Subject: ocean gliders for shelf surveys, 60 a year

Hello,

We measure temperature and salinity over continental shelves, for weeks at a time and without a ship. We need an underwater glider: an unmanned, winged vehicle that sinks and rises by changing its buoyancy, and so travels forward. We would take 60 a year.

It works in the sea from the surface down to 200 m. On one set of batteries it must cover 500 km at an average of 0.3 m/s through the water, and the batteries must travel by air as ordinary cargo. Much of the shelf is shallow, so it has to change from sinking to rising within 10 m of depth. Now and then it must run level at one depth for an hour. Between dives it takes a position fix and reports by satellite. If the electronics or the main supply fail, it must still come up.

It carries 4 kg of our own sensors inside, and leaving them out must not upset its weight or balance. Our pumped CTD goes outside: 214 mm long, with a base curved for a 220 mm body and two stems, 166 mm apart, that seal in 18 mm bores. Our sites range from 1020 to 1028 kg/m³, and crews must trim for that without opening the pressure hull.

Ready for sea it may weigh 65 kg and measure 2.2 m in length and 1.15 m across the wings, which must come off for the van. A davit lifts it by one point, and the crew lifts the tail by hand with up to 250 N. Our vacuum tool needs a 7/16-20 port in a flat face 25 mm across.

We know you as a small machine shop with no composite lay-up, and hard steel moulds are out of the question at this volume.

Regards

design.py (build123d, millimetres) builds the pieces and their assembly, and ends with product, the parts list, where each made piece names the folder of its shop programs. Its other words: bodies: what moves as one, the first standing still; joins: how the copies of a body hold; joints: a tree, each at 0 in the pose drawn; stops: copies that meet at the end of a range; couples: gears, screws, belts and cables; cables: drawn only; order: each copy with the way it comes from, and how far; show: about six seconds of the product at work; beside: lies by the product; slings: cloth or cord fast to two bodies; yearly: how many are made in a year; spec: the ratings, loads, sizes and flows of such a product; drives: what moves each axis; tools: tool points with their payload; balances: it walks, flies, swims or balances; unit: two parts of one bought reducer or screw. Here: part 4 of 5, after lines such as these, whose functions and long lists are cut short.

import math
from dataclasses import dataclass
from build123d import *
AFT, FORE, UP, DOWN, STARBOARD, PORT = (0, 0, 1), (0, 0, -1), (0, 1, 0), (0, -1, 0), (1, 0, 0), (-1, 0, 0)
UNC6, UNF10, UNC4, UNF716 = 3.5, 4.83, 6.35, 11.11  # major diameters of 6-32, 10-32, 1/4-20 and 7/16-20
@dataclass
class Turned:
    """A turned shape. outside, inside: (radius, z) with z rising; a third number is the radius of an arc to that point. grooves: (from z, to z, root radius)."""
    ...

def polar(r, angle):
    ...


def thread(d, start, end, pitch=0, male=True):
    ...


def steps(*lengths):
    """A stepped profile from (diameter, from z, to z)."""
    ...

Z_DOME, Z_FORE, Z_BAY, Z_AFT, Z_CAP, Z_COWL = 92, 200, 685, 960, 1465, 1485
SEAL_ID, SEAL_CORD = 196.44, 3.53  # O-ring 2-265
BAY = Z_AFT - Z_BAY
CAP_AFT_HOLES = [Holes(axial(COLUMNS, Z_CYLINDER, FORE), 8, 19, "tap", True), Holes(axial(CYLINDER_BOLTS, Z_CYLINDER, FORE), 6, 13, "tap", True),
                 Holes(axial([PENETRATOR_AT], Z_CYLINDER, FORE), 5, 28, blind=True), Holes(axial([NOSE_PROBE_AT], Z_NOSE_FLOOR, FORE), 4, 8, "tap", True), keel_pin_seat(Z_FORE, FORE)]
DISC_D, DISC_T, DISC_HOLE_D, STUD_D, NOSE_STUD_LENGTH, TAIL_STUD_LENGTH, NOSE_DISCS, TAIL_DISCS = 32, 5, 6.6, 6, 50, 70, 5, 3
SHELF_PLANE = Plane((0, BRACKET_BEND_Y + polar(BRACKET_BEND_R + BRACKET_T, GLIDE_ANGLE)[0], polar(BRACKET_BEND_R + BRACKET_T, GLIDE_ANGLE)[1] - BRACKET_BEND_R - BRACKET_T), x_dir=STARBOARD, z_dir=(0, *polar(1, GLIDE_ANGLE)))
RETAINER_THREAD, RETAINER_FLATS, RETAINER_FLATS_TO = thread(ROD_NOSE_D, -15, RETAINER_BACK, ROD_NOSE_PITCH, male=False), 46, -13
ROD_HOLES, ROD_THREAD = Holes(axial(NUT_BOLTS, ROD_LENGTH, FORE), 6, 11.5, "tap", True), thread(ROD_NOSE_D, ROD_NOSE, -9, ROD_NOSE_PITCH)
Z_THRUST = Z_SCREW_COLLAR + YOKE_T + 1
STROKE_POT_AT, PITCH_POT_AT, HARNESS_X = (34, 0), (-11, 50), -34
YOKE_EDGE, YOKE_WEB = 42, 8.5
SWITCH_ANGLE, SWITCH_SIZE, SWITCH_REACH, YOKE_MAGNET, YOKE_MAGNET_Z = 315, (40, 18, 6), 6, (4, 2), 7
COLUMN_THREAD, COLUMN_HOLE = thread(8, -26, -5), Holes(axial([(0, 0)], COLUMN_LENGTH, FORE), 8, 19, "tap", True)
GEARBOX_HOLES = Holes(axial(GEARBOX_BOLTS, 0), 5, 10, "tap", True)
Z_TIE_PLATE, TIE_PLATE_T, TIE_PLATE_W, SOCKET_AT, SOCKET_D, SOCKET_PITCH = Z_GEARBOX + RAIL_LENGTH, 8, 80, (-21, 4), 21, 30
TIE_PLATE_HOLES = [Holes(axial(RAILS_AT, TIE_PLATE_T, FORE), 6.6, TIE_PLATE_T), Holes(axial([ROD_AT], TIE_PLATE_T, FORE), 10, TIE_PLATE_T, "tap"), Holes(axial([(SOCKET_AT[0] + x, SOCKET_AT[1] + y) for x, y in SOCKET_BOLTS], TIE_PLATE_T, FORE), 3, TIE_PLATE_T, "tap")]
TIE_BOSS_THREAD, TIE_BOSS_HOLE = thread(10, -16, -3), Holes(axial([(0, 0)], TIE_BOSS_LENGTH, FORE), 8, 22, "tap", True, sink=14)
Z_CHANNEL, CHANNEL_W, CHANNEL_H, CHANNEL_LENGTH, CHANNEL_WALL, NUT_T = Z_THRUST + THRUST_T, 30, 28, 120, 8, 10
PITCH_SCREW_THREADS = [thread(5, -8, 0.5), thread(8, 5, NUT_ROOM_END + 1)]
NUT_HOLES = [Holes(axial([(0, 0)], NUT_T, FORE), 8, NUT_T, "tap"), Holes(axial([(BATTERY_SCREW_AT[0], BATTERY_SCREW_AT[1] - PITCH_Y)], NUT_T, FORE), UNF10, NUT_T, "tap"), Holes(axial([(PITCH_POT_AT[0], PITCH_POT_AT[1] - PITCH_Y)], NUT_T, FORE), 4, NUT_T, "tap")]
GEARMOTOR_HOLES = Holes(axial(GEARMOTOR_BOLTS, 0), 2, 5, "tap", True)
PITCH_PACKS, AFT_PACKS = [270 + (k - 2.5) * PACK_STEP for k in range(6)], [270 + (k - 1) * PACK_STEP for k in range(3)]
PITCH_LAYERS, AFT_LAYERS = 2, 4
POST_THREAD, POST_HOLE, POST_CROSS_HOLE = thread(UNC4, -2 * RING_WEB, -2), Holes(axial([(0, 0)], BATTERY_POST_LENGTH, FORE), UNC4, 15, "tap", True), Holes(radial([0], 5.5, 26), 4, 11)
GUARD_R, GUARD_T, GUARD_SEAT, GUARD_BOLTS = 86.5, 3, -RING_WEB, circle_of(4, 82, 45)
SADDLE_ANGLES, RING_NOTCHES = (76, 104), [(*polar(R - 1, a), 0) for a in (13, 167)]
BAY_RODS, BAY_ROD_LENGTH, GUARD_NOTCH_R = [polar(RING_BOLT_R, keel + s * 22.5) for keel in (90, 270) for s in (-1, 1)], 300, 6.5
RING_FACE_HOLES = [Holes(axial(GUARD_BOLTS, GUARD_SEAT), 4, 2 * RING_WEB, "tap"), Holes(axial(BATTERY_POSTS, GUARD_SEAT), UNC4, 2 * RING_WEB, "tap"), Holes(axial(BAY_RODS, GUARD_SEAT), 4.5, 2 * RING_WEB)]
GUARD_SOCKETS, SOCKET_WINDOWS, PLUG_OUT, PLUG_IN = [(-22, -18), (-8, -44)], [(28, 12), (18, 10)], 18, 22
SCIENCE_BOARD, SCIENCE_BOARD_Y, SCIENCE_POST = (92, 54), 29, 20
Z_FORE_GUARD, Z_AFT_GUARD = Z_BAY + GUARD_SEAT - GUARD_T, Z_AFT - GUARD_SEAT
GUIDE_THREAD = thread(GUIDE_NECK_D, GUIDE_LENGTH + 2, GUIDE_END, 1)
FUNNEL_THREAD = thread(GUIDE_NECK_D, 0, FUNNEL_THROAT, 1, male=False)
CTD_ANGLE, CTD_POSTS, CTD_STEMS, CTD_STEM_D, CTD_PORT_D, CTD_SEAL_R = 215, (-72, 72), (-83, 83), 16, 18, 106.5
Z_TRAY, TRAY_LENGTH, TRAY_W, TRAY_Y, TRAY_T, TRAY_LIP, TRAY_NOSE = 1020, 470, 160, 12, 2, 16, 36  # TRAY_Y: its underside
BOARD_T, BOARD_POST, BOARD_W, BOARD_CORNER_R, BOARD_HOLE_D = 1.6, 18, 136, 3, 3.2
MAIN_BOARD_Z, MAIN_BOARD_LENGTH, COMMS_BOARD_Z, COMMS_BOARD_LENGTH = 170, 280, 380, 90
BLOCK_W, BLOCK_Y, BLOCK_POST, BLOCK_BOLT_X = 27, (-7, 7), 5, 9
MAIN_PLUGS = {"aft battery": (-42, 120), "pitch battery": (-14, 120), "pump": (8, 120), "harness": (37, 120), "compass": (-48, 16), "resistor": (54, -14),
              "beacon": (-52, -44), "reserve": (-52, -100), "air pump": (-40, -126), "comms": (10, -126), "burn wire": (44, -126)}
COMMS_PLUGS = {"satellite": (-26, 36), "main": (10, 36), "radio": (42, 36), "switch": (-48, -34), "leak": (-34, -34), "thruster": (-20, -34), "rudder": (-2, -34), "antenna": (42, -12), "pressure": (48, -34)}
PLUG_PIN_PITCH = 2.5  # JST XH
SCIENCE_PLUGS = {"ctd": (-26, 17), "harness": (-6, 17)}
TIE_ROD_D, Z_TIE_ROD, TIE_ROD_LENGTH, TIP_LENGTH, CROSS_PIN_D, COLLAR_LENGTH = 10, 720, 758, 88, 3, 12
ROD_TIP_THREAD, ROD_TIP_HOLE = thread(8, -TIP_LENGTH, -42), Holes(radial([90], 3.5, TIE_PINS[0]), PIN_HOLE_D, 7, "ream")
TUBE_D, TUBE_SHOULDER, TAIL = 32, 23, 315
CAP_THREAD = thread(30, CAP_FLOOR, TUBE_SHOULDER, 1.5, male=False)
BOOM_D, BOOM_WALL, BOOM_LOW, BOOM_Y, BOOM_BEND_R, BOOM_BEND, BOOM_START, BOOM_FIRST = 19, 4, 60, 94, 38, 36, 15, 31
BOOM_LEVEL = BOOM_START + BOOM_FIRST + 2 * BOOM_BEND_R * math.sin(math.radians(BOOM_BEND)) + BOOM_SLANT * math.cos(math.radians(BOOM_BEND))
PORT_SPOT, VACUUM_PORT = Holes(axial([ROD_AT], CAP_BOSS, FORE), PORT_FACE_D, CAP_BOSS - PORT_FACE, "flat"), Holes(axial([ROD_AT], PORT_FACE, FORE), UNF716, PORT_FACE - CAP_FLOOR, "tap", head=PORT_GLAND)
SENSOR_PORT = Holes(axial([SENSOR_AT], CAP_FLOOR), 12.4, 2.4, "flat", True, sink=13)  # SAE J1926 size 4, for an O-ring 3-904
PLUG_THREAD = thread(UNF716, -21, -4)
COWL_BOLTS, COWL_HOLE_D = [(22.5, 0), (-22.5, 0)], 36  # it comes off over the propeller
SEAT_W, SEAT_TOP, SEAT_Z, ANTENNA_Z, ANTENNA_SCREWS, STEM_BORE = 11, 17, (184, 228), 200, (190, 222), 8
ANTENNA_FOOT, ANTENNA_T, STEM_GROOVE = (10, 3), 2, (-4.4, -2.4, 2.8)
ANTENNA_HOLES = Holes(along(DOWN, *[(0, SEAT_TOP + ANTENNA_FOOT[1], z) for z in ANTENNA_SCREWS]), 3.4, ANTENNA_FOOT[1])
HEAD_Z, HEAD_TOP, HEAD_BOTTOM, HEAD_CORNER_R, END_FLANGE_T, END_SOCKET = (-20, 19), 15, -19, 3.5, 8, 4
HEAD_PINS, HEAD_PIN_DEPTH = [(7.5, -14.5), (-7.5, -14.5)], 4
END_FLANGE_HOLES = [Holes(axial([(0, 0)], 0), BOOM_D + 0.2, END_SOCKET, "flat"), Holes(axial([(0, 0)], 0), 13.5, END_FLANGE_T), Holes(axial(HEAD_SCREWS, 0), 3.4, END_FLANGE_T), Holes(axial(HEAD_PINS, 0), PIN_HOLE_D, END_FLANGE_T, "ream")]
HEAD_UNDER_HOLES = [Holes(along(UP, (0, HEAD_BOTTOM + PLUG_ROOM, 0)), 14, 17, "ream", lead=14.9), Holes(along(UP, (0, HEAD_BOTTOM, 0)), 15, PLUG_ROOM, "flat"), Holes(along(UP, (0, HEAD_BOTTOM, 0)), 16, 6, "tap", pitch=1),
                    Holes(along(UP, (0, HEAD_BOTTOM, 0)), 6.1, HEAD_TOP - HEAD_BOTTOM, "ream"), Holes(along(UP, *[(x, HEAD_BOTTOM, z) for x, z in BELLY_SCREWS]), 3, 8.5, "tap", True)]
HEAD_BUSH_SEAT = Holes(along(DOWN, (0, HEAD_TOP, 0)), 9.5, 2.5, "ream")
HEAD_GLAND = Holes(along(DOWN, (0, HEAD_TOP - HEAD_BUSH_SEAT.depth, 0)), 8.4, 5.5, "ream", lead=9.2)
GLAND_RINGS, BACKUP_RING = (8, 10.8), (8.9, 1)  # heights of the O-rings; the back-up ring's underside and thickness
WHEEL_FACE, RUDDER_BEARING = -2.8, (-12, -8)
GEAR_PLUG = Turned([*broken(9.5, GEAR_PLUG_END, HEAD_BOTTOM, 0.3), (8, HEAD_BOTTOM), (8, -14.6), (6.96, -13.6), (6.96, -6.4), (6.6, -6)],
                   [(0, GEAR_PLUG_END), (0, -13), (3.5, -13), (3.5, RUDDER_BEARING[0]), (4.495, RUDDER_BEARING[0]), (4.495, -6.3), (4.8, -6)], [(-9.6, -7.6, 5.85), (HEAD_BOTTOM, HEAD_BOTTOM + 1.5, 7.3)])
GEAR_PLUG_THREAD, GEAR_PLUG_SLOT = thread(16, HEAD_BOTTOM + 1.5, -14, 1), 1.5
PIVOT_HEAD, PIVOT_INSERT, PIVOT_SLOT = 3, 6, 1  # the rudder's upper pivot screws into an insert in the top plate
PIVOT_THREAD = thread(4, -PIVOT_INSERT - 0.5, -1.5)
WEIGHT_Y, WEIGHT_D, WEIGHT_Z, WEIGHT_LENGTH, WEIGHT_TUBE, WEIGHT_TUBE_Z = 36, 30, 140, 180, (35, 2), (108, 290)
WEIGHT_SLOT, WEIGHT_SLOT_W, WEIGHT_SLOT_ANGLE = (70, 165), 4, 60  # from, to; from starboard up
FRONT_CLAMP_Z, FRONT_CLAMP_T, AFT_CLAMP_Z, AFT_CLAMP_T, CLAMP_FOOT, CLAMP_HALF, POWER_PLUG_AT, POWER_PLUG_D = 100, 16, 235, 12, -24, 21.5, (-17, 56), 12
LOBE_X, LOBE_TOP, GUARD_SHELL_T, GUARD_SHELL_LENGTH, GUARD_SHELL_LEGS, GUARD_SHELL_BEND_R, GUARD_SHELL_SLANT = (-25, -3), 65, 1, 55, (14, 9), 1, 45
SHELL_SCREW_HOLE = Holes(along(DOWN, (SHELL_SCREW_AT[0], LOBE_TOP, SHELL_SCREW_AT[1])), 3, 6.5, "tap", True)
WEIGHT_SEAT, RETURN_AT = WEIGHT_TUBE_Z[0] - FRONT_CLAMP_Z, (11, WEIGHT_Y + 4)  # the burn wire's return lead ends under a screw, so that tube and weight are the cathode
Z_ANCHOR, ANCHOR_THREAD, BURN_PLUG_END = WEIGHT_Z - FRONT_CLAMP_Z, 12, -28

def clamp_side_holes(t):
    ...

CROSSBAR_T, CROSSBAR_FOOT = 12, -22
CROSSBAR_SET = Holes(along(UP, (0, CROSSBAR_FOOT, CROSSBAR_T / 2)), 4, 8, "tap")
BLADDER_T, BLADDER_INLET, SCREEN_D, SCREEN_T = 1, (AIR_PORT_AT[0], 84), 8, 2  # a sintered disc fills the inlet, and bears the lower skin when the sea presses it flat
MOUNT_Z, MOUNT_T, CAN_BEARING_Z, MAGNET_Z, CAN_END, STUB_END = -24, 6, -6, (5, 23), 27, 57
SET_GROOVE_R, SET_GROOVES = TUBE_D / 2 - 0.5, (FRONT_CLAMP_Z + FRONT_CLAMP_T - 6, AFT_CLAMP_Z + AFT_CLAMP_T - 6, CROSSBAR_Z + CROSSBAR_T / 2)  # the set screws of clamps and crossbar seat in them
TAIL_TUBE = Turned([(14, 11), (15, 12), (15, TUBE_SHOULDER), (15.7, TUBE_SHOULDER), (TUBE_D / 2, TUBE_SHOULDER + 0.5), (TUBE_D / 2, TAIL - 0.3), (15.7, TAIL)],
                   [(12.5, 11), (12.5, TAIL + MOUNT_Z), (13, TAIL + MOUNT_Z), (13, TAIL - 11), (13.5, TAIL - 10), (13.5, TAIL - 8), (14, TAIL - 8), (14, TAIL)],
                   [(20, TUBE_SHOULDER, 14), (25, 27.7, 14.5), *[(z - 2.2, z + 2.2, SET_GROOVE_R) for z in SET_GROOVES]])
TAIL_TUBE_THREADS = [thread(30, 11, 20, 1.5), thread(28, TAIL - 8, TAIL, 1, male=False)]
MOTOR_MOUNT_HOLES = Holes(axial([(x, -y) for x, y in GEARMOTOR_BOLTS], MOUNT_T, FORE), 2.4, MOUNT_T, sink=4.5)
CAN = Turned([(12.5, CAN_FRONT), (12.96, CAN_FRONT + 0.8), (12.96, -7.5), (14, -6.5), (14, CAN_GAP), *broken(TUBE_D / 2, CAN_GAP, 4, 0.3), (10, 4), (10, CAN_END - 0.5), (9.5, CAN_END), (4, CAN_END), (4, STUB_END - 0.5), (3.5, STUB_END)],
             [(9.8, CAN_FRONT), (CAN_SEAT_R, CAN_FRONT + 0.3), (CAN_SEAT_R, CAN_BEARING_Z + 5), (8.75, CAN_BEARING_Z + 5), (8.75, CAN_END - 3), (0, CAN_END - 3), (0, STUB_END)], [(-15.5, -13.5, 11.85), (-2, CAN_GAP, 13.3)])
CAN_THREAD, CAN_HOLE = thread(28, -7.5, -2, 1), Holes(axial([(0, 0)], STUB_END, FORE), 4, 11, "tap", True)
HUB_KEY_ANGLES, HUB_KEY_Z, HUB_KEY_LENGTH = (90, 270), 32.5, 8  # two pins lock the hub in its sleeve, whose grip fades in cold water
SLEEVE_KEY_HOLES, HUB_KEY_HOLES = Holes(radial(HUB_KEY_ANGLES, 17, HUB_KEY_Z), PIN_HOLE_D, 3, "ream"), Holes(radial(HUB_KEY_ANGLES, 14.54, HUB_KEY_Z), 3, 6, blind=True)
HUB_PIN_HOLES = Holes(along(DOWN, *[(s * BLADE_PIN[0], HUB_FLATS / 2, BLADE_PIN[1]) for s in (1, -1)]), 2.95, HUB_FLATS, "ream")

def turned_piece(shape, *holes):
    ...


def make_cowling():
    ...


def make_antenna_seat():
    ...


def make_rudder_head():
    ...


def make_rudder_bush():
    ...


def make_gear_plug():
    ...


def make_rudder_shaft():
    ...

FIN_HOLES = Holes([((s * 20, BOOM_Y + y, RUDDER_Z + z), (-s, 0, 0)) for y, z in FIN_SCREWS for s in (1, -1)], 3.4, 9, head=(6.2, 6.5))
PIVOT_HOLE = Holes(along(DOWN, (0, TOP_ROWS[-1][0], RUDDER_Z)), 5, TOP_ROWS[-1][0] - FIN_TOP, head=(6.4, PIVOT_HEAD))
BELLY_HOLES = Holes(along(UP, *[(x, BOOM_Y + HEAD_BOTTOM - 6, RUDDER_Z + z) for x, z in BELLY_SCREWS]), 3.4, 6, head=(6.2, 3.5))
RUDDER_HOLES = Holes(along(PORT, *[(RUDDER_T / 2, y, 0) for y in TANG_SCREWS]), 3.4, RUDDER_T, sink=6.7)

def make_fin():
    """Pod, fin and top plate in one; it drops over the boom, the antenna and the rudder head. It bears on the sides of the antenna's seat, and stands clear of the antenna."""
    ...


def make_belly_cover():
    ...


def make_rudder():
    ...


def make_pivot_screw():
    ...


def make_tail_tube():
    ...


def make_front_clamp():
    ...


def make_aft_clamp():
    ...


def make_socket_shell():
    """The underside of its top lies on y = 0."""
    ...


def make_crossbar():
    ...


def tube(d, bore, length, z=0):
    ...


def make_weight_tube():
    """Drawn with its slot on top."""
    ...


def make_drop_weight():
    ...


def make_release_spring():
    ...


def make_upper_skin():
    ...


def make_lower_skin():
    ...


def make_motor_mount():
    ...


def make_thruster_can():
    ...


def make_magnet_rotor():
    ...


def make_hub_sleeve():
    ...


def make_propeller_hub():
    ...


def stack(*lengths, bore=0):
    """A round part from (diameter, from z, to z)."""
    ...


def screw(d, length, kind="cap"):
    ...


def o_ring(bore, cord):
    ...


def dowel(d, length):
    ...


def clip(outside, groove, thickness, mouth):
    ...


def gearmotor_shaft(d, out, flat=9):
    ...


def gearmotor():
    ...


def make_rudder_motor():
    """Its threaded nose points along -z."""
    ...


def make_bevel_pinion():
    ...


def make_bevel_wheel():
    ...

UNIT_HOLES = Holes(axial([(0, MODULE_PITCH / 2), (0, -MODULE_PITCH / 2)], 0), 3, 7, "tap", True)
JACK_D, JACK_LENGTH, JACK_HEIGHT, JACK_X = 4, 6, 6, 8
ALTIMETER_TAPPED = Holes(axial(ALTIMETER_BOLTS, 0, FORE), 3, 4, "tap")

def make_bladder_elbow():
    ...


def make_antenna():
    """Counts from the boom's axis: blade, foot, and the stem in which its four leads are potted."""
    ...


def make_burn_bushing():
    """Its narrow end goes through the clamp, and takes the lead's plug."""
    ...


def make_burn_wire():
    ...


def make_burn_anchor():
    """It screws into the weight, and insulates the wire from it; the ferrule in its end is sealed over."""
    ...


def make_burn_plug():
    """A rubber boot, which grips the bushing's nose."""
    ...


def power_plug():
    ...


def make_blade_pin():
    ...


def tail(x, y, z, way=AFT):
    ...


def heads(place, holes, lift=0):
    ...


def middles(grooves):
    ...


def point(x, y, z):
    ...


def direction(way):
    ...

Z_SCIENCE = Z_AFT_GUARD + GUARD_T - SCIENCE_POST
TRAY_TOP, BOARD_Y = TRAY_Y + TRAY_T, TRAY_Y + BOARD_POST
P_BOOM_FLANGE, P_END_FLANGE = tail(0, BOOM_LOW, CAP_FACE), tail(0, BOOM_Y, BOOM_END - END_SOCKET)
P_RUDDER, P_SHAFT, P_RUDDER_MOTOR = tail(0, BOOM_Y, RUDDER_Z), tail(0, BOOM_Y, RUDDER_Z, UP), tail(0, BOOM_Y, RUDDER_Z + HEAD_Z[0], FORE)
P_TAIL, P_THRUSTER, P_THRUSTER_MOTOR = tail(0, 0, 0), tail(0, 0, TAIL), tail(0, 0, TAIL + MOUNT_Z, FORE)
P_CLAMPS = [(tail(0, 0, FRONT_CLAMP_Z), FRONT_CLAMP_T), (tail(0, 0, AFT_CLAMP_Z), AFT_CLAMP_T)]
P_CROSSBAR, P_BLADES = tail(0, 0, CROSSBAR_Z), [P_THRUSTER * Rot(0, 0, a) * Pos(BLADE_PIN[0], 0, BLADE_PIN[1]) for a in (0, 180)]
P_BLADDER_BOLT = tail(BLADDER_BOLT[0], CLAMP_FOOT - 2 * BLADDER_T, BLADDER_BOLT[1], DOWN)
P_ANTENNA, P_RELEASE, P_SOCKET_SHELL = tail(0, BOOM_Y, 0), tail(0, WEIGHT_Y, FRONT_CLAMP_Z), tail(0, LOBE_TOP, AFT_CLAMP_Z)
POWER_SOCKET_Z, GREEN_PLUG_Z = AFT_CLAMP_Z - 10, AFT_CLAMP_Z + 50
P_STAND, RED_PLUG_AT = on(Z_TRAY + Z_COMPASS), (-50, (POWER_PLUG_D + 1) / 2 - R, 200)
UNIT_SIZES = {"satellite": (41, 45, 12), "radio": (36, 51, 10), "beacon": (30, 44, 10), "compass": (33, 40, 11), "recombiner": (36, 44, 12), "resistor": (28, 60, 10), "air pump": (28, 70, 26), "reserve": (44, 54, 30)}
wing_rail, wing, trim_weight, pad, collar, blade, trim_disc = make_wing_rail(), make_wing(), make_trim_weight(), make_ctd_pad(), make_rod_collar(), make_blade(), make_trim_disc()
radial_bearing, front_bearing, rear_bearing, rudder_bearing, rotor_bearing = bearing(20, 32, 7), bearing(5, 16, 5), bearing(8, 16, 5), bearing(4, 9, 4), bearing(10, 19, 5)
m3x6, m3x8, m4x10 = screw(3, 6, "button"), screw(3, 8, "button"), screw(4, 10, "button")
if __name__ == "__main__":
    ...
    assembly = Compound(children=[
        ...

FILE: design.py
        *[p * screw(3, 14) for p in heads(P_END_FLANGE, END_FLANGE_HOLES[2])],  # End flange screw
        *[P_END_FLANGE * Pos(x, y) * dowel(CROSS_PIN_D, END_FLANGE_T + HEAD_PIN_DEPTH) for x, y in HEAD_PINS],  # Head pin
        P_RUDDER * make_rudder_head(),  # Rudder head-1
        P_RUDDER_MOTOR * make_rudder_motor(),  # Rudder motor-1
        P_RUDDER_MOTOR * gearmotor_shaft(3, 15, flat=7),  # Rudder motor shaft-1
        P_RUDDER * make_bevel_pinion(),  # Bevel pinion-1
        P_SHAFT * make_bevel_wheel(),  # Bevel wheel-1
        P_SHAFT * make_rudder_shaft(),  # Rudder shaft-1
        P_SHAFT * Pos(0, 0, HEAD_TOP - HEAD_BUSH_SEAT.depth) * make_rudder_bush(),  # Rudder bush-1
        *[P_SHAFT * Pos(0, 0, y) * o_ring(6, 1.5) for y in GLAND_RINGS],  # Shaft seal
        P_SHAFT * tube(HEAD_GLAND.d - 0.05, 6.05, BACKUP_RING[1], BACKUP_RING[0]),  # Back-up ring-1
        P_SHAFT * Pos(0, 0, RUDDER_BEARING[0]) * rudder_bearing[0],  # Rudder bearing inner-1
        P_SHAFT * Pos(0, 0, RUDDER_BEARING[0]) * rudder_bearing[1],  # Rudder bearing outer-1
        P_SHAFT * make_gear_plug(),  # Gear plug-1
        P_SHAFT * middles(GEAR_PLUG.grooves)[0] * o_ring(11.5, 1.5),  # Plug seal-1
        P_TAIL * make_belly_cover(),  # Belly cover-1
        *[p * m3x8 for p in heads(P_TAIL, BELLY_HOLES)],  # Belly screw
        P_ANTENNA * make_antenna_seat(),  # Antenna seat-1
        P_ANTENNA * make_antenna(),  # Antenna-1
        tail(0, BOOM_Y + SEAT_TOP, ANTENNA_Z, UP) * middles([STEM_GROOVE])[0] * o_ring(5.5, 1.5),  # Antenna seal-1
        *[p * screw(3, 6) for p in heads(P_ANTENNA, ANTENNA_HOLES)],  # Antenna screw
        P_TAIL * make_fin(),  # Fin-1
        *[p * m3x8 for p in heads(P_TAIL, FIN_HOLES)],  # Fin screw
        P_RUDDER * make_rudder(),  # Rudder-1
        *[p * screw(3, 8, "sunk") for p in heads(P_RUDDER, RUDDER_HOLES)],  # Rudder screw
        *[p * tube(5, 4, PIVOT_INSERT, -PIVOT_INSERT) for p in heads(P_TAIL, PIVOT_HOLE)],  # Pivot insert
        *[p * make_pivot_screw() for p in heads(P_TAIL, PIVOT_HOLE)],  # Pivot screw
        P_TAIL * make_tail_tube(),  # Tail tube-1
        P_TAIL * middles(TAIL_TUBE.grooves)[1] * o_ring(28.5, 2),  # Tube seal-1
        P_CLAMPS[0][0] * make_front_clamp(),  # Front clamp-1
        P_CLAMPS[1][0] * make_aft_clamp(),  # Aft clamp-1
        P_CROSSBAR * make_crossbar(),  # Crossbar-1
        *[p * Plane((d / 2 + 5, *spot[1:]), z_dir=STARBOARD).location * screw(4, 5, "set") for p, t in P_CLAMPS for (spot, _), d in zip(clamp_side_holes(t).spots, (2 * SET_GROOVE_R, WEIGHT_TUBE[0]))],  # Clamp set screw
        *[p * screw(4, 5, "set") for p in heads(P_CROSSBAR, CROSSBAR_SET, CROSSBAR_FOOT + SET_GROOVE_R + 5)],  # Crossbar set screw
        tail(0, WEIGHT_Y, WEIGHT_TUBE_Z[0]) * Rot(0, 0, WEIGHT_SLOT_ANGLE - 90) * make_weight_tube(),  # Weight tube-1
        tail(0, WEIGHT_Y, WEIGHT_TUBE_Z[0]) * make_release_spring(),  # Release spring-1
        tail(0, WEIGHT_Y, WEIGHT_Z) * make_drop_weight(),  # Drop weight-1
        P_RELEASE * make_burn_bushing(),  # Burn bushing-1
        P_RELEASE * make_burn_wire(),  # Burn wire-1
        P_RELEASE * make_burn_anchor(),  # Burn anchor-1
        P_RELEASE * make_burn_plug(),  # Burn plug-1
        tail(*RETURN_AT, FRONT_CLAMP_Z, FORE) * m3x6,  # Return screw-1
        P_RELEASE * Pos(0, 0, -0.7) * clip(12, 6, 0.7, 5.2),  # E-ring-1
        tail(*POWER_PLUG_AT, POWER_SOCKET_Z) * turned_piece(Turned(steps((POWER_PLUG_D, 0, 60)), [(0, 0), (0, 45), (3, 45), (3, 60)])),  # Power socket-1
        tail(*POWER_PLUG_AT, GREEN_PLUG_Z) * power_plug(),  # Green plug-1
        tail(*RED_PLUG_AT) * power_plug(),  # Red plug-1
        P_SOCKET_SHELL * make_socket_shell(),  # Socket shell-1
        *[p * m3x6 for p in heads(P_CLAMPS[1][0], SHELL_SCREW_HOLE, GUARD_SHELL_T)],  # Shell screw
        tail(0, CLAMP_FOOT, 0, DOWN) * make_upper_skin(),  # Upper skin-1
        tail(0, CLAMP_FOOT - BLADDER_T, 0, DOWN) * make_lower_skin(),  # Lower skin-1
        tail(BLADDER_INLET[0], CLAMP_FOOT, BLADDER_INLET[1], UP) * make_bladder_elbow(),  # Bladder elbow-1
        tail(BLADDER_INLET[0], CLAMP_FOOT - BLADDER_T, BLADDER_INLET[1], UP) * stack((SCREEN_D, 0, SCREEN_T)),  # Inlet screen-1
        P_BLADDER_BOLT * tube(9, 4.3, 0.8),  # Bladder washer-1
        P_BLADDER_BOLT * Pos(0, 0, 0.8) * screw(4, 8, "button"),  # Bladder screw-1
        P_THRUSTER_MOTOR * gearmotor(),  # Thruster motor-1
        P_THRUSTER_MOTOR * gearmotor_shaft(4, 16),  # Thruster motor shaft-1
        P_THRUSTER * Pos(0, 0, MOUNT_Z) * make_motor_mount(),  # Motor mount-1
        *[p * screw(2, 10, "sunk") for p in heads(P_THRUSTER * Pos(0, 0, MOUNT_Z), MOTOR_MOUNT_HOLES)],  # Thruster motor screw
        P_THRUSTER * make_magnet_rotor(),  # Magnet rotor-1
        P_THRUSTER * Pos(0, 0, CAN_BEARING_Z) * rotor_bearing[0],  # Rotor bearing inner-1
        P_THRUSTER * Pos(0, 0, CAN_BEARING_Z) * rotor_bearing[1],  # Rotor bearing outer-1
        P_THRUSTER * stack((17, *MAGNET_Z), bore=10.05),  # Inner magnet-1
        P_THRUSTER * make_thruster_can(),  # Thruster can-1
        P_THRUSTER * middles(CAN.grooves)[0] * o_ring(23.5, 1.5),  # Can seal-1
        P_THRUSTER * stack((28.95, *MAGNET_Z), bore=20.6),  # Outer magnet-1
        P_THRUSTER * make_hub_sleeve(),  # Hub sleeve-1
        P_THRUSTER * make_propeller_hub(),  # Propeller hub-1
        *[p * dowel(CROSS_PIN_D, HUB_KEY_LENGTH) for p in heads(P_THRUSTER, SLEEVE_KEY_HOLES, -HUB_KEY_LENGTH)],  # Hub pin
        *[p * blade for p in P_BLADES],  # Blade
        *[p * make_blade_pin() for p in heads(P_THRUSTER, HUB_PIN_HOLES)],  # Blade pin
        P_THRUSTER * Pos(0, 0, STUB_END) * tube(12, 4.3, 1),  # End washer-1
        P_THRUSTER * Pos(0, 0, STUB_END + 1) * screw(4, 10),  # End bolt-1
        P_TAIL * make_cowling(),  # Cowling-1
        *[tail(x, y, TAIL) * tube(10, 5.3, 1) for x, y in COWL_BOLTS],  # Cowling washer
        *[tail(x, y, TAIL + 1) * screw(UNF10, 15.9) for x, y in COWL_BOLTS],  # Cowling screw
    ])


# ---------------------------------------------------------------- product

ALU, SHEET, STAINLESS, ACETAL, NYLON = "aluminium 6061-T6", "aluminium 5052-H32", "stainless steel 316", "acetal (POM)", "PA12"
STRONG_ALU = "aluminium 7075-T6"  # only inside the dry hull
LAMINATE = "phenolic laminate"
YELLOW, BLACK, CLEAR, STEEL, BLACK_PLASTIC = "#f2d410 paint", "#15181c anodised aluminium", "aluminium", "stainless steel", "black plastic"


def made(name, material, finish, **more):
    return {name: {"folder": name.lower().replace(" ", "_"), "material": material, "finish": finish, **more}}


def bought(names, what, **more):
    return {name: {"bought": what, **more} for name in names.split(", ")}


def fastener(names, size, **more):
    return bought(names, size, finish=STEEL, material=STAINLESS, **more)


def inch_screw(names, size, d, length):
    return fastener(names, f"socket head cap screw {size}", threads=[thread(d, 0, -length)])


def seal(names, size):
    return bought(names, f"ORING {size}", material="rubber NBR", finish="black rubber")


def copies(name, first, last=0):
    """The names of copies 1 to first, or first to last."""
    return [f"{name}-{k}" for k in (range(first, last + 1) if last else range(1, first + 1))]


def ones(names):
    return [f"{name}-1" for name in names.split(", ")]


def put(names, way=None, travel=30, **more):
    step = {"put": ones(names) if isinstance(names, str) and names[0] != "@" else [names] if isinstance(names, str) else names}
    return {**step, **({"from": direction(way), "travel": travel} if way else {}), **more}


def each(name, ways, travel=30, first=1):
    return [put([f"{name}-{k}"], way, travel) for k, way in enumerate(ways, first)]


def stacked(first, count, way, travel):
    """Trim discs onto a pair of studs, layer by layer."""
    return [put([f"Trim disc-{first + k}", f"Trim disc-{first + count + k}"], way, travel) for k in range(count)]


def group(name, *parts):
    return {"group": name, "steps": [step for part in parts for step in (part if isinstance(part, list) else [part])]}


def outward(angles):
    return [(*polar(1, a), 0) for a in angles]


def joint(name, kind, on_body, moves, where, way, **more):
    return {"name": name, "type": kind, "on": on_body, "moves": moves, "at": point(*where), "axis": direction(way), **more}


def cable(d, finish, *places):
    """A cable from place to place, bent round each corner. A place is (x, y, station), or (body, x, y, station) off the hull."""
    bodies, spots = [p[0] if len(p) == 4 else "hull" for p in places], [Vector(p[-3:]) for p in places]
    runs = [(b - a).normalized() for a, b in zip(spots, spots[1:])]
    way = [(bodies[0], spots[0], runs[0])]
    for body, spot, u, v in zip(bodies[1:], spots[1:], runs, runs[1:]):
        tangent = max(CABLE_BEND * d * math.tan(math.radians(u.get_angle(v) / 2)), 1)
        way += [(body, spot - u * tangent, u), (body, spot + v * tangent, v)]
    way.append((bodies[-1], spots[-1], runs[-1]))
    return {"d": d, "finish": finish, "through": [[body, point(*spot), direction(tuple(run))] for body, spot, run in way]}


def plug(name, height, pin=0):
    """The last two places of a cable that comes down on a plug of the main or the communications board, so many pins from its middle."""
    (x, y), z = (MAIN_PLUGS[name], MAIN_BOARD_Z) if name in MAIN_PLUGS else (COMMS_PLUGS[name], COMMS_BOARD_Z)
    return [(x + pin * PLUG_PIN_PITCH, BOARD_Y + BOARD_T + h, Z_TRAY + z - y) for h in (height, 0)]


def science_plug(name, height):
    x, y = SCIENCE_PLUGS[name]
    return [(x, SCIENCE_BOARD_Y - y, Z_SCIENCE - BOARD_T - h) for h in (height, 0)]


def through_boom(x):
    """From the boom's level part, forward into the hull."""
    reach = BOOM_BEND_R * math.tan(math.radians(BOOM_BEND / 2))
    return [(x, BOOM_Y, Z_COWL + BOOM_LEVEL - reach), (x, BOOM_LOW, Z_COWL + BOOM_START + BOOM_FIRST + reach)]


def to_harness(y):
    """Past the thrust plate and along the pump's motor, into the harness socket."""
    return [(-54, y, Z_THRUST + 4), (HARNESS_X, y, Z_CHANNEL + 10), (HARNESS_X, y, Z_TIE_PLATE - 30), (-26, y / 2 + 2, Z_TIE_PLATE - 12), (-26, y / 2 + 2, Z_TIE_PLATE - 4)]


def past_stroke_pot(y):
    """Past the thrust plate on the starboard side, and into the harness socket."""
    return [(54, y, Z_THRUST - 14), (54, y, Z_CHANNEL + 3), (34, y, Z_CHANNEL + 15), (34, y, Z_TIE_PLATE - 15), (-20, y + 13, Z_TIE_PLATE - 15), (-20, y + 13, Z_TIE_PLATE - 4)]


def service_loop(name, z):
    """Up in front of the tray, and in a bight over the main board to its plug; the bight lets the aft section come back 250."""
    x, low, station = plug(name, 22)[0]
    return [(x, low + 34, z), (x, low + 34, station + 80), (x, low, station + 80), *plug(name, 22)]


def jack(name, place):
    """The last two places of a coaxial lead that comes forward into a unit's jack."""
    x, z = place[0] + JACK_X, Z_TRAY + place[1] + UNIT_SIZES[name][1] / 2 + JACK_LENGTH
    return [(x, TRAY_TOP + JACK_HEIGHT, z + 10), (x, TRAY_TOP + JACK_HEIGHT, z)]


def behind_boards(x):
    """Down to the tray behind the communications board."""
    return [(x, 44, Z_CAP - 9), (x, TRAY_TOP + JACK_HEIGHT, Z_CAP - 9)]


def bay_loop(xs, y, rise, reach):
    """Across the bay from plug to plug, in a loop that stands so high, and reaches so far each side of the middle."""
    (out, back), middle = xs, Z_BAY + BAY / 2
    return [(out, y, Z_FORE_GUARD + PLUG_IN), (out, y, middle + reach), (out, y + rise, middle + reach), (back, y + rise, middle - reach), (back, y, middle - reach), (back, y, Z_AFT_GUARD + GUARD_T - PLUG_IN)]


def round_board(name, place, side):
    """From the side of a unit, round the main board's edge to its plug."""
    z = Z_TRAY + place[1]
    return [(place[0] + side * UNIT_SIZES[name][0] / 2, 20, z), (side * 84, 20, z), (side * 84, 44, z), *plug(name, 12)]


CABLE_BEND = 3.3
RED, GREY, BLUE, GREEN, DARK = "red plastic", "grey plastic", "blue plastic", "green plastic", "black rubber"
PUMP_UNIT = "DC motor 15 V 90 W with planetary gearbox 394:1 and latching brake"
PITCH_UNIT, RUDDER_UNIT, THRUSTER_UNIT = "DC motor 22 mm 15 V 6 W with planetary gearbox 84:1", "DC motor 13 mm 15 V 1.5 W with planetary gearbox 275:1 and encoder", "DC motor 22 mm 15 V 10 W with planetary gearbox 16:1"
BALL_SCREW = "hollow ball screw 32 x 6 with flange nut of eight circuits, 38 kN dynamic, collar and machined end"
RELEASE = "burn wire release, 0.8 mm hard-drawn Inconel wire with swaged ferrules, in an insulating PEEK bushing with contact pin and an insulating PEEK anchor with M8 thread"
CTD_OUT, SHELF_UP = (*polar(1, CTD_ANGLE), 0), tuple(SHELF_PLANE.z_dir)
CTD_IN = tuple(-v for v in CTD_OUT)
SIDES = (STARBOARD, PORT)

PIECES = {
    **made("Dome", NYLON, YELLOW),
    **made("Nose cap", ALU, BLACK, threads=[t for h in CAP_AFT_HOLES[:1] for t in h.threads()]),
    **made("Pump head", ALU, BLACK),
    **made("Altimeter bracket", STAINLESS, STEEL),
    **made("Retainer", ALU, BLACK, threads=[RETAINER_THREAD]),
    **made("Piston", ALU, BLACK),
    **made("Piston rod", ALU, CLEAR, threads=[ROD_THREAD]),
    **made("Cylinder", ALU, BLACK),
    **made("Column", STRONG_ALU, CLEAR, threads=[COLUMN_THREAD]),
    **made("Yoke", ALU, CLEAR),
    **made("Yoke bush", "phosphor bronze", "bronze"),
    **made("Thrust plate", STRONG_ALU, CLEAR),
    **made("Gearbox flange", ALU, CLEAR),
    **made("Frame rail", ALU, CLEAR),
    **made("Tie plate", ALU, CLEAR, threads=TIE_PLATE_HOLES[1].threads()),
    **made("Tie boss", "phosphor bronze", "bronze", threads=[TIE_BOSS_THREAD, *TIE_BOSS_HOLE.threads()]),
    **made("Pitch channel", ALU, CLEAR),
    **made("Pitch screw", STAINLESS, STEEL, threads=PITCH_SCREW_THREADS),
    **made("Pitch nut", "phosphor bronze", "bronze", threads=NUT_HOLES[0].threads()),
    **made("Motor plate", ALU, CLEAR),
    **made("Fore hull", ALU, YELLOW, inside=BLACK),
    **made("Aft hull", ALU, YELLOW, inside=BLACK),
    **made("Pitch front plate", "ABS", BLACK_PLASTIC),
    **made("Pitch rear plate", "ABS", BLACK_PLASTIC),
    **made("Pitch spacer", ALU, CLEAR),
    **made("Aft front plate", "ABS", BLACK_PLASTIC),
    **made("Aft rear plate", "ABS", BLACK_PLASTIC),
    **made("Aft spacer", ALU, CLEAR),
    **made("Battery post", "brass C360", "brass", threads=[POST_THREAD]),
    **made("Bay shell", ALU, BLACK),
    **made("Stiffener ring", ALU, BLACK, threads=RING_FACE_HOLES[1].threads()),
    **made("Guard plate", SHEET, CLEAR),

    **made("Guide tube", ALU, CLEAR, threads=[GUIDE_THREAD]),
    **made("Guide funnel", ACETAL, "white plastic", threads=[FUNNEL_THREAD]),
    **made("Roll weight", "brass C360", "brass"),
    **made("CTD pad", ALU, CLEAR),
    **made("Eye saddle", ALU, BLACK),
    **made("Wing rail", NYLON, BLACK_PLASTIC),
    **made("Trim weight", STAINLESS, STEEL),
    **made("Wing", LAMINATE, YELLOW),
    **made("Tray", SHEET, CLEAR),
    **made("Tray mount", ALU, CLEAR),
    **made("Spine", ALU, CLEAR),
    **made("Ballast bar", "brass C360", "brass"),
    **made("Main board", "FR4", "green plastic"),
    **made("Comms board", "FR4", "green plastic"),
    **made("Science board", "FR4", "green plastic"),
    **made("Tie rod", STAINLESS, STEEL),
    **made("Rod tip", STAINLESS, STEEL, threads=[ROD_TIP_THREAD]),
    **made("Rod collar", STAINLESS, STEEL),
    **made("Rod socket", STAINLESS, STEEL),
    **made("Front block", ALU, CLEAR),
    **made("Aft block", ALU, CLEAR),
    **made("Aft cap", ALU, BLACK, threads=[CAP_THREAD, *VACUUM_PORT.threads()]),
    **made("Vacuum plug", ACETAL, "#c9b48a plastic", threads=[PLUG_THREAD]),  # PEEK on the real one, simplified
    **made("Boom", STAINLESS, STEEL),
    **made("Boom flange", STAINLESS, STEEL),
    **made("Antenna seat", STAINLESS, STEEL),
    **made("End flange", STAINLESS, STEEL),
    **made("Rudder head", ALU, BLACK, threads=HEAD_UNDER_HOLES[2].threads()),
    **made("Gear plug", STAINLESS, STEEL, threads=[GEAR_PLUG_THREAD]),
    **made("Rudder shaft", STAINLESS, STEEL),
    **made("Rudder bush", ACETAL, "white plastic"),
    **made("Fin", NYLON, YELLOW),
    **made("Belly cover", NYLON, YELLOW),
    **made("Rudder", NYLON, YELLOW),
    **made("Pivot screw", STAINLESS, STEEL, threads=[PIVOT_THREAD]),
    **made("Cowling", "HDPE", "#f2d410 plastic"),
    **made("Tail tube", ALU, CLEAR, threads=TAIL_TUBE_THREADS),
    **made("Front clamp", ALU, BLACK),
    **made("Aft clamp", ALU, BLACK),
    **made("Socket shell", STAINLESS, STEEL),
    **made("Crossbar", ALU, CLEAR),
    **made("Weight tube", STAINLESS, STEEL),
    **made("Drop weight", STAINLESS, STEEL),
    **made("Release spring", "stainless steel 304", STEEL),
    **made("Upper skin", "rubber EPDM", "black rubber"),
    **made("Lower skin", "rubber EPDM", "black rubber"),
    **made("Motor mount", ALU, CLEAR),
    **made("Thruster can", STAINLESS, STEEL, threads=[CAN_THREAD]),
    **made("Magnet rotor", "stainless steel 430", STEEL),
    **made("Hub sleeve", STAINLESS, STEEL),
    **made("Propeller hub", ACETAL, BLACK_PLASTIC),
    **made("Blade", NYLON, BLACK_PLASTIC),
    **made("Trim disc", STAINLESS, STEEL),
    **made("Compass bracket", SHEET, CLEAR),
    **bought("Diaphragm", "rolling diaphragm 124 x 114, fabric reinforced", material="rubber NBR", finish="black rubber", grams=45),
    **bought("Ball screw", BALL_SCREW, finish="steel", grams=740),
    **bought("Ball nut", BALL_SCREW, finish="steel", grams=820),
    **bought("Thrust shaft washer", "thrust ball bearing 51305", finish="steel", grams=60),
    **bought("Thrust housing washer", "thrust ball bearing 51305", finish="steel", grams=110),
    **bought("Screw bearing inner, Screw bearing outer", "BEARING 6804"),
    **bought("Front bearing inner, Front bearing outer", "BEARING 625"),
    **bought("Rear bearing inner, Rear bearing outer", "BEARING 688"),
    **bought("Rudder bearing inner, Rudder bearing outer", "BEARING 684"),
    **bought("Rotor bearing inner, Rotor bearing outer", "BEARING 6800"),
    **bought("Circlip", "circlip DIN 471 20 x 1.2", material="spring steel", finish="blackened steel", flexible=True, grams=1.3),
    **bought("Pump gearbox", PUMP_UNIT, finish="steel", grams=600, threads=GEARBOX_HOLES.threads()),
    **bought("Pump output shaft", PUMP_UNIT, finish="steel", grams=320),
    **bought("Pump motor", PUMP_UNIT, finish="black paint", grams=260),
    **bought("Pump rotor", PUMP_UNIT, finish="copper", grams=80),
    **bought("Pump brake", PUMP_UNIT, finish="steel", grams=120),
    **bought("Stroke pot", "linear potentiometer 10 kOhm 100 mm", finish="aluminium", grams=45, threads=[thread(10, 0, -10, 1)]),
    **bought("Stroke pot rod", "linear potentiometer 10 kOhm 100 mm", finish=STEEL, grams=13, threads=[thread(4, 1, YOKE_WEB + 1)]),
    **bought("Pitch pot", "linear potentiometer 10 kOhm 60 mm", finish="aluminium", grams=35, threads=[thread(10, 0, -10, 1)]),
    **bought("Pitch pot rod", "linear potentiometer 10 kOhm 60 mm", finish=STEEL, grams=11, threads=[thread(4, 0, 8)]),
    **bought("Pitch motor", PITCH_UNIT, finish="steel", grams=115, threads=GEARMOTOR_HOLES.threads()),
    **bought("Pitch motor shaft", PITCH_UNIT, finish="steel", grams=5),
    **bought("Thruster motor", THRUSTER_UNIT, finish="steel", grams=125, threads=GEARMOTOR_HOLES.threads()),
    **bought("Thruster motor shaft", THRUSTER_UNIT, finish="steel", grams=5),
    **bought("Rudder motor", RUDDER_UNIT, finish="steel", grams=36, threads=[thread(10, 0, -6, 0.5)]),
    **bought("Rudder motor shaft", RUDDER_UNIT, finish="steel", grams=2),
    **bought("Back-up ring", "back-up ring 6 x 8.4 x 1", material="PTFE", finish="white plastic"),
    **bought("Bevel pinion", "bevel gear module 0.5, 16 teeth, D bore 3, hardened", material="stainless steel 420", finish=STEEL),
    **bought("Bevel wheel", "bevel gear module 0.5, 24 teeth, D bore 4, hardened", material="stainless steel 420", finish=STEEL),
    **bought("Inner magnet", "ring magnet NdFeB 17 x 10 x 18, 6 poles", finish="nickel", grams=20),
    **bought("Outer magnet", "coupling rotor 0.4 N m, potted steel ring with 6 NdFeB poles", material="mild steel S235", finish="black paint", grams=44),
    **bought("Pitch pack, Aft pack", "alkaline battery pack 15 V 8 Ah, 10 C cells with diode, resettable fuse and leads", finish="#1f5fb0 plastic", grams=705),
    **bought("Altimeter", "altimeter transducer 170 kHz", finish=BLACK_PLASTIC, grams=70, threads=ALTIMETER_TAPPED.threads()),
    **bought("Altimeter transceiver", "echo sounder transceiver 170 kHz, 8 to 20 V 1 W, with serial output", finish=BLACK_PLASTIC, grams=40, threads=UNIT_HOLES.threads()),
    **bought("End switch", "reed switch, 1.5 mT end-on, with leads, in a clip for a 12 mm rod", finish=BLACK_PLASTIC, grams=8),
    **bought("Yoke magnet", "MAGNET 4x2"),
    **bought("Penetrator", "potted cable penetrator M6", finish=STEEL, material=STAINLESS, threads=[thread(6, 0, -8)]),
    **bought("Leak probe", "leak probe with M4 stud", finish="white plastic", grams=3, threads=[thread(4, 0, -6)]),
    **bought("Nose anode", "zinc anode 12.7 x 12.7", finish="zinc", grams=10, threads=[thread(4, 0, -8)]),
    **bought("Tail anode", "zinc anode 19 x 25.4", finish="zinc", grams=50, threads=[thread(6, 0, -9)]),
    **bought("Harness socket", "circular panel connector, 28 pins, keyed, with plug", finish=BLACK_PLASTIC, grams=22),
    **bought("Guard socket", "panel feed-through connector 9 A, 24 ways, keyed, with a latching plug on each side", finish="white plastic", grams=18),
    **bought("Battery socket", "panel feed-through connector 15 A, 2 ways, keyed, with a latching plug on each side", finish="white plastic", grams=10),
    **bought("CTD", "pumped CTD sensor 8 to 20 V 0.2 W", finish="#3a3f45 plastic", grams=620, threads=[thread(CTD_STEM_D, (-9, 0, z), (-24, 0, z), 1.5) for z in CTD_STEMS]),
    **bought("Lifting eye", "eye bolt DIN 580 M10, short shank", finish=STEEL, material=STAINLESS, threads=[thread(10, 0, -10)]),
    **bought("Satellite modem", "Iridium satellite modem 5 V 1.5 W, 1.5 A in bursts, with MMCX jack", finish="aluminium", grams=30, threads=UNIT_HOLES.threads()),
    **bought("Radio modem", "radio modem 900 MHz 5 V 2 W, with MMCX jack", finish="aluminium", grams=20, threads=UNIT_HOLES.threads()),
    **bought("Argos beacon", "Argos satellite beacon 401 MHz 7 to 18 V 0.1 W, with its own timer and MMCX jack", finish="aluminium", grams=20, threads=UNIT_HOLES.threads()),
    **bought("Brake resistor", "brake resistor 10 Ohm 50 W in an aluminium housing", finish="aluminium", grams=40, threads=UNIT_HOLES.threads()),
    **bought("Reserve pack", "alkaline battery pack 9 V 2.5 Ah, 6 AA cells in a holder with leads", finish=BLACK_PLASTIC, grams=155, threads=UNIT_HOLES.threads()),
    **bought("Compass", "compass and attitude module 5 V 0.1 W", finish=BLACK_PLASTIC, grams=15, threads=UNIT_HOLES.threads()),
    **bought("Air pump", "diaphragm air pump 15 V 4 W with latching vent valve and pressure switch", finish=BLACK_PLASTIC, grams=130, threads=UNIT_HOLES.threads()),
    **bought("Grommet", "grommet 16 x 20 x 2", material="rubber EPDM", finish="black rubber"),
    **bought("Cable sleeve", "sleeve grommet 3.2 x 5 x 13", material="rubber EPDM", finish="black rubber"),
    **bought("Desiccant", "desiccant bag, self-adhesive", finish="white plastic", grams=15),
    **bought("Recombiner", "hydrogen recombiner, palladium catalyst in a cartridge with flame screen", finish="aluminium", grams=25, threads=UNIT_HOLES.threads()),
    **bought("Relief valve", "underwater pressure relief valve 7/16-20 with O-ring, opens at 0.35 bar", finish=STEEL, material=STAINLESS, threads=[thread(UNF716, 0, -16)]),
    **bought("Air fitting", "bulkhead compression fitting 7/16-20 for 6 mm nylon tube, 40 bar", finish=STEEL, material=STAINLESS, threads=[thread(UNF716, -2, -22)]),
    **bought("Bulkhead connector", "underwater bulkhead connector 7/16-20 with O-ring and plug", finish="black rubber", grams=55, threads=[thread(UNF716, 0, -24)]),
    **bought("Pressure sensor", "pressure transducer 25 bar 5 V, stud 7/16-20 SAE J1926", finish=STEEL, grams=70, threads=[thread(UNF716, -SENSOR_PORT.depth, -14)]),
    **bought("Antenna", "blade antenna for GPS, Iridium, 900 MHz and Argos, potted for 30 bar, with four coaxial leads", finish="green plastic", grams=25),
    **bought("Burn wire", RELEASE, finish=STEEL, grams=1),
    **bought("Burn bushing", RELEASE, finish="#c9b48a plastic", grams=2),
    **bought("Burn anchor", RELEASE, finish="#c9b48a plastic", grams=3, threads=[thread(8, Z_ANCHOR, Z_ANCHOR + ANCHOR_THREAD)]),
    **bought("Burn plug", "underwater single-pole push-on socket", finish="black rubber", material="rubber CR", grams=3),
    **bought("Power socket", "underwater in-line socket", finish="black rubber", material="rubber CR", grams=14),
    **bought("Green plug", "underwater shorting plug, the on switch", finish="#1f9d45 plastic", grams=9),  # it bridges the three leads of its socket
    **bought("Red plug", "underwater dummy plug", finish="#c0281e plastic", grams=8),  # it seals the socket while the glider is off
    **bought("Bladder elbow", "flanged hose elbow", finish=BLACK_PLASTIC, material="PVC"),
    **bought("Inlet screen", "sintered stainless filter disc 8 x 2", finish=STEEL, material=STAINLESS),
    **seal("Hull seal", f"{SEAL_ID}x{SEAL_CORD}"), **seal("CTD seal", "14.5x2"), **seal("Port seal", "11x1.5"), **seal("Boom seal", "22x1.5"), **seal("Head seal", "16x1.5"),
    **seal("Penetrator seal", "7x1"), **seal("Shaft seal", "6x1.5"), **seal("Plug seal", "11.5x1.5"), **seal("Tube seal", "28.5x2"), **seal("Can seal", "23.5x1.5"),
    **seal("Sensor seal", "8.92x1.83"), **seal("Antenna seal", "5.5x1.5"),
    **inch_screw("Dome screw", "6-32 x 3/8", UNC6, 9.5), **inch_screw("Wing rail screw, Cowling screw", "10-32 x 5/8", UNF10, 15.9), **inch_screw("Battery screw", "10-32 x 7/8", UNF10, 22.2), **inch_screw("Post screw", "1/4-20 x 7/8", UNC4, 22.2),
    **fastener("Antenna screw", "ISO4762 M3x6"), **fastener("Harness screw", "ISO4762 M3x8"), **fastener("Motor plate screw", "ISO4762 M3x10"), **fastener("End flange screw", "ISO4762 M3x14"), **fastener("Channel screw, Transceiver screw", "ISO4762 M3x20"), **fastener("Block screw", "ISO7380 M4x30"),
    **fastener("End bolt", "ISO4762 M4x10"), **fastener("Boom screw", "ISO4762 M5x16"), **fastener("Head screw", "ISO4762 M4x20"), **fastener("Gearbox screw", "ISO4762 M5x12"), **fastener("Mount screw", "ISO4762 M5x40"),
    **fastener("Rail front screw, Roll weight screw", "ISO4762 M6x16"), **fastener("Cylinder screw, Flange screw, Rail rear screw", "ISO4762 M6x20"), **fastener("Yoke screw", "ISO4762 M6x30"), **fastener("Column screw", "ISO4762 M8x30"),
    **fastener("Altimeter screw, Socket screw, Module screw, Air pump screw, Reserve screw, Compass screw, Return screw, Shell screw", "ISO7380 M3x6"), **fastener("Science board screw, Board screw, Belly screw, Fin screw", "ISO7380 M3x8"),
    **fastener("Bladder screw", "ISO7380 M4x8"), **fastener("Guard screw, Compass bracket screw", "ISO7380 M4x10"), **fastener("Tray screw", "ISO7380 M4x12"), **fastener("Wing lock screw", "ISO7380 M4x14"), **fastener("Pitch plate screw, Aft plate screw", "ISO7380 M4x16"),
    **fastener("Front plate screw", "ISO7380 M4x20"), **fastener("Ballast screw", "ISO7380 M5x12"), **fastener("Bay rod", f"ROD M4x{BAY_ROD_LENGTH}"), **fastener("Bay nut, Wing lock nut, Compass bracket nut", "ISO4032 M4"),
    **fastener("Pitch motor screw", "ISO10642 M2x8"), **fastener("Thruster motor screw", "ISO10642 M2x10"), **fastener("Rudder screw", "ISO10642 M3x8"), **fastener("Saddle screw", "ISO10642 M5x14"),
    **fastener("Shaft set screw", "ISO4026 M3x4"), **fastener("Clamp set screw, Crossbar set screw", "ISO4026 M4x5"), **bought("Pivot insert", f"INSERT M4x{PIVOT_INSERT}"),
    **fastener("Bearing nut", "ISO7040 M5"), **fastener("Boss nut", "ISO4035 M10"), **fastener("CTD nut", "ISO4035 M16x1.5"), **fastener("Bladder washer", "ISO7089 M4"), **fastener("Cowling washer, Battery washer", "ISO7089 M5"), **fastener("End washer", "large washer ISO 7093, 4.3 x 12 x 1"),
    **fastener("Tip pin", "ISO2338 3x10"), **fastener("Cross pin", "ISO2338 3x14"), **fastener("Hub pin", "ISO2338 3x8"), **fastener("Cap pin, Head pin", "ISO2338 3x12"), **fastener("Ring pin", "ISO2338 3x28"), **fastener("Blade pin", "grooved pin with round head ISO 8746, 3 x 16"), **fastener("E-ring", "DIN6799 6"),
    **fastener("Nose stud", f"ROD M6x{NOSE_STUD_LENGTH}"), **fastener("Tail stud", f"ROD M6x{TAIL_STUD_LENGTH}"), **fastener("Trim nut", "ISO7040 M6"),
    **fastener("Block standoff", f"round spacer 8 x 4.3 x {BLOCK_POST}"), **bought("Board standoff", "STANDOFF M3x18"), **bought("Science standoff", "STANDOFF M3x20"),
}

# The diaphragm's rim stays on the hull while its middle goes with the piston; the drop weight leaves the hull when its wire burns
BODIES = {
    "hull": ["Nose cap-1"],
    "piston": [*ones("Piston, Retainer, Diaphragm, Piston rod, Ball nut, Yoke, Yoke magnet, Stroke pot rod"), *copies("Yoke bush", 2), *copies("Yoke screw", 6)],
    "ball screw": ones("Ball screw, Thrust shaft washer, Screw bearing inner, Circlip, Pump output shaft"),
    "pump rotor": ones("Pump rotor"),
    "pitch battery": [*ones("Pitch nut, Pitch front plate, Pitch rear plate, Battery washer, Battery screw, Pitch pot rod"), *copies("Pitch pack", 12), *copies("Pitch spacer", 7), *copies("Pitch plate screw", 7), *copies("Front plate screw", 7)],
    "pitch screw": ones("Pitch screw, Front bearing inner, Rear bearing inner, Bearing nut, Pitch motor shaft, Shaft set screw"),
    "rudder": [*ones("Rudder, Rudder shaft, Bevel wheel, Rudder bearing inner"), *copies("Rudder screw", 2)],
    "rudder pinion": ones("Bevel pinion, Rudder motor shaft"),
    "propeller": [*ones("Thruster motor shaft, Magnet rotor, Rotor bearing inner, Inner magnet, Outer magnet, Hub sleeve, Propeller hub"), "Shaft set screw-2", *copies("Hub pin", 2), *copies("Blade pin", 2)],
    "first blade": ["Blade-1"],
    "second blade": ["Blade-2"],
}

# The screws of the moving bodies, the end bolt and the pivot screw have a nylon locking patch; the blocks' screws, the bay's nuts, the trim studs, retainer, gear plug and rudder motor take medium threadlocker.
JOINS = [
    *[[name, "Yoke-1", "press"] for name in copies("Yoke bush", 2)],
    *[[f"{a}-1", f"{b}-1", "press"] for a, b in (
        ("Thrust shaft washer", "Ball screw"), ("Screw bearing inner", "Ball screw"), ("Screw bearing outer", "Thrust plate"), ("Front bearing outer", "Pitch channel"),
        ("Rear bearing inner", "Pitch screw"), ("Rear bearing outer", "Pitch channel"), ("Bevel wheel", "Rudder shaft"), ("Rudder bush", "Rudder head"), ("Rudder bearing inner", "Rudder shaft"),
        ("Rudder bearing outer", "Gear plug"), ("Rotor bearing inner", "Magnet rotor"), ("Propeller hub", "Hub sleeve"), ("Pivot insert", "Fin"), ("Cable sleeve", "Cylinder"), ("Tip pin", "Tie rod"),
        ("Power socket", "Aft clamp"), ("Green plug", "Power socket"), ("Burn plug", "Burn bushing"), ("Inlet screen", "Bladder elbow"), ("Cap pin", "Nose cap"))],
    ["Cap pin-2", "Aft cap-1", "press"], *[[f"Ring pin-{k}", f"Stiffener ring-{k}", "press"] for k in (1, 2)], *[[name, "End flange-1", "press"] for name in copies("Head pin", 2)],
    ["Bevel pinion-1", "Rudder motor shaft-1", "glue"],  # retaining compound spares the gearbox a press; the flat carries the torque
    *[[name, "Tie rod-1", "press"] for name in copies("Cross pin", 3)],
    *[[name, "Tray-1", "press"] for name in copies("Board standoff", 12)],
    *[[name, "Guard plate-2", "press"] for name in copies("Science standoff", 4)],
    *[[name, "Hub sleeve-1", "press"] for name in copies("Hub pin", 2)],
    *[[name, "Propeller hub-1", "press"] for name in copies("Blade pin", 2)],
    *[[f"Wing-{k}", f"Wing rail-{k}", "clamp"] for k in (1, 2)],
    *[[name, "Column-4", "clamp"] for name in copies("End switch", 2)],
    ["Boom flange-1", "Boom-1", "weld"], ["End flange-1", "Boom-1", "weld"], ["Antenna seat-1", "Boom-1", "weld"],  # TIG, all round
    ["Inner magnet-1", "Magnet rotor-1", "glue"], ["Outer magnet-1", "Hub sleeve-1", "glue"],
    ["Inner magnet-1", "Outer magnet-1", "magnet"],
    ["Yoke magnet-1", "Yoke-1", "glue"], ["Desiccant-1", "Tray-1", "glue"], ["Bladder elbow-1", "Upper skin-1", "glue"],
    ["Upper skin-1", "Lower skin-1", "glue"],
    ["Circlip-1", "Ball screw-1", "snap"],
    *[[name, seat, "press"] for name, seat in zip(copies("Hull seal", 10), ["Nose cap-1"] * 2 + ["Stiffener ring-1"] * 3 + ["Stiffener ring-2"] * 3 + ["Aft cap-1"] * 2)],  # stretched into their grooves
    # Silicone beds each pack on the one ahead of it; the spacers' screws then clamp the stack.
    *[[f"{side} pack-{k + 1}", f"{side} pack-{k + 1 - ring}" if k >= ring else f"{side} front plate-1", "glue"] for side, ring in (("Pitch", len(PITCH_PACKS)), ("Aft", len(AFT_PACKS))) for k in range(12)],
]

ORDER = [
    put("Nose cap"), put("Cap pin", AFT), put(copies("Hull seal", 2), AFT), put("Leak probe", AFT, 120), put("Penetrator seal", FORE), put("Penetrator", FORE),
    group("piston", put("Piston rod"), put("Piston", FORE, 80), put("Diaphragm", FORE, 60), put("Retainer", FORE)),
    put("@piston", AFT, 120), put("Cylinder", AFT, 175), put("Cable sleeve", AFT, 175), put(copies("Cylinder screw", 8), AFT, 175), put(copies("Column", 4), AFT, 185),
    put("End switch", AFT, 115), put(["End switch-2"], AFT),
    put("Ball nut, Ball screw", AFT, 160),
    group("yoke", put("Yoke"), put(copies("Yoke bush", 2), AFT), put("Yoke magnet", outward([SWITCH_ANGLE])[0])),
    put("@yoke", AFT, 110), put(copies("Yoke screw", 6), AFT, 130), put("Thrust shaft washer, Thrust housing washer", AFT, 50),
    group("pitch motor", put("Pitch motor, Pitch motor shaft"), put("Motor plate", FORE), put(copies("Pitch motor screw", 3), FORE)),
    group("pitch drive", put("Pitch channel"), put("Pitch nut", DOWN, 40), put("Rear bearing inner, Rear bearing outer", AFT, 60), put("Pitch screw", AFT, 140), put("Front bearing inner, Front bearing outer", FORE),
          put("Bearing nut", FORE), put("@pitch motor", AFT), put(copies("Motor plate screw", 4), AFT, 90), put("Shaft set screw", DOWN)),
    group("thrust plate", put("Thrust plate"), put("@pitch drive", AFT, 40), put(copies("Channel screw", 4), FORE), put("Pitch pot, Pitch pot rod", FORE, 70),
          put("Altimeter transceiver", FORE), put(copies("Transceiver screw", 2), AFT)),
    put("@thrust plate", AFT, 140), put(copies("Column screw", 4), AFT, 40), put("Screw bearing inner, Screw bearing outer", AFT), put("Circlip", AFT),
    group("pump drive", put("Pump gearbox, Pump output shaft, Pump motor, Pump rotor, Pump brake"), put("Gearbox flange", FORE, 40), put(copies("Gearbox screw", 4), FORE, 40),
          *each("Frame rail", (UP, DOWN)), put(copies("Rail front screw", 2), FORE, 40)),
    put("@pump drive", AFT, 200), put(copies("Flange screw", 4), AFT, 250), put("Stroke pot, Stroke pot rod", AFT, 320),
    group("tie plate", put("Tie plate"), put("Tie boss", AFT), put("Boss nut", FORE), put("Harness socket", AFT), put(copies("Harness screw", 2), AFT)),
    put("@tie plate", AFT), put(copies("Rail rear screw", 2), AFT, 50),
    put("Fore hull", AFT, 460),
    group("pitch battery", put("Pitch front plate"), put(copies("Pitch spacer", 7), AFT), put(copies("Front plate screw", 7), FORE),
          put(copies("Pitch pack", 6), AFT, 210), put(copies("Pitch pack", 7, 12), AFT, 110), put("Pitch rear plate", AFT), put(copies("Pitch plate screw", 7), AFT)),
    put("@pitch battery", AFT, 290), put("Battery washer", AFT, 290), put("Battery screw", AFT, 290),
    *[group(name, put([f"Stiffener ring-{k}"]), put([f"Ring pin-{k}"], b), put(copies("Hull seal", 3 * k, 3 * k + 1), a), put([f"Hull seal-{3 * k + 2}"], b)) for k, name, a, b in ((1, "fore ring", FORE, AFT), (2, "aft ring", AFT, FORE))],
    group("fore guard", put("Guard plate"), put("Guard socket, Battery socket", FORE), put(copies("Socket screw", 4), FORE), put("Roll weight", AFT), put("Roll weight screw", FORE)),
    group("aft guard", put(["Guard plate-2"]), put(copies("Science standoff", 4), AFT), put(["Guard socket-2", "Battery socket-2"], AFT), put(copies("Socket screw", 5, 8), AFT),
          put("Science board", FORE), put(copies("Science board screw", 4), FORE)),
    # The bay's leads have loops, so that each guard plate is plugged in, or unplugged, 150 off its seat.
    group("ctd", put("CTD"), put(copies("CTD seal", 2), CTD_IN)),
    group("bay", put("Bay shell"), put("@ctd", CTD_OUT, 40), put(copies("CTD pad", 2), CTD_IN, 20), put(copies("CTD nut", 2), CTD_IN, 20), put("@fore ring", FORE), put("@aft ring", AFT),
          put(copies("Bay rod", 4), AFT, 320), put(copies("Bay nut", 4), FORE), put(copies("Bay nut", 5, 8), AFT),
          put("@fore guard", FORE, 90), put(copies("Guard screw", 4), FORE, 40), put(["Guide tube-1", *copies("Ballast bar", 8)], AFT, 320), put(copies("Ballast screw", 8), FORE, 40),
          put("@aft guard", AFT, 50), put(copies("Guard screw", 5, 8) + copies("Ballast screw", 9, 16), AFT, 40), put("Guide funnel", AFT),
          put("Eye saddle", UP), *each("Saddle screw", outward(2 * SADDLE_ANGLES)), put("Lifting eye", UP)),
    put("@bay", AFT, 40),
    group("aft battery", put("Aft front plate"), put(copies("Aft spacer", 4), AFT), put(copies("Front plate screw", 8, 11), FORE),
          *[put(copies("Aft pack", 3 * k + 1, 3 * k + 3), AFT, 410) for k in range(AFT_LAYERS)], put("Aft rear plate", AFT), put(copies("Aft plate screw", 4), AFT)),
    put(copies("Battery post", 3), AFT, 50), put("@aft battery", AFT), put(copies("Post screw", 2), AFT, 70),
    group("tie rod", put("Tie rod"), put(["Rod collar-1"], FORE, 390), put(["Rod collar-2"], AFT, 200), put("Front block", FORE, 380), put("Aft block", AFT, 180), put("Rod tip", FORE), put("Rod socket", AFT),
          put(["Tip pin-1", *copies("Cross pin", 3)], UP)),
    group("compass", put("Compass bracket"), put("Compass", UP), put(copies("Compass screw", 2), DOWN)),
    group("tray", put("Tray"), put(copies("Grommet", 2), UP), put(copies("Board standoff", 12), DOWN), put("Satellite modem, Radio modem, Recombiner, Argos beacon, Brake resistor", UP), put(copies("Module screw", 10), DOWN),
          put("Air pump, Reserve pack, Desiccant", DOWN), put(copies("Air pump screw", 2) + copies("Reserve screw", 2), UP), put("Tray mount", DOWN), put(copies("Tray screw", 4), UP),
          put("Spine", UP), put(copies("Block standoff", 6), DOWN), put("@tie rod", DOWN), put(copies("Block screw", 6), DOWN, 50), put("Main board, Comms board", UP), put(copies("Board screw", 12), UP),
          put("@compass", PORT, 110), put(copies("Compass bracket screw", 2), PORT), put(copies("Compass bracket nut", 2), STARBOARD, 15)),
    group("boom", put("Boom"), put("Boom flange", FORE), put("End flange", AFT), put("Antenna seat", UP), put(copies("Head pin", 2), AFT), put("Boom seal", FORE), put("Head seal", AFT)),
    group("rudder motor", put("Rudder motor, Rudder motor shaft"), put("Bevel pinion", AFT)),
    group("gear plug", put("Gear plug"), put("Rudder bearing inner, Rudder bearing outer", UP), put("Plug seal", UP)),
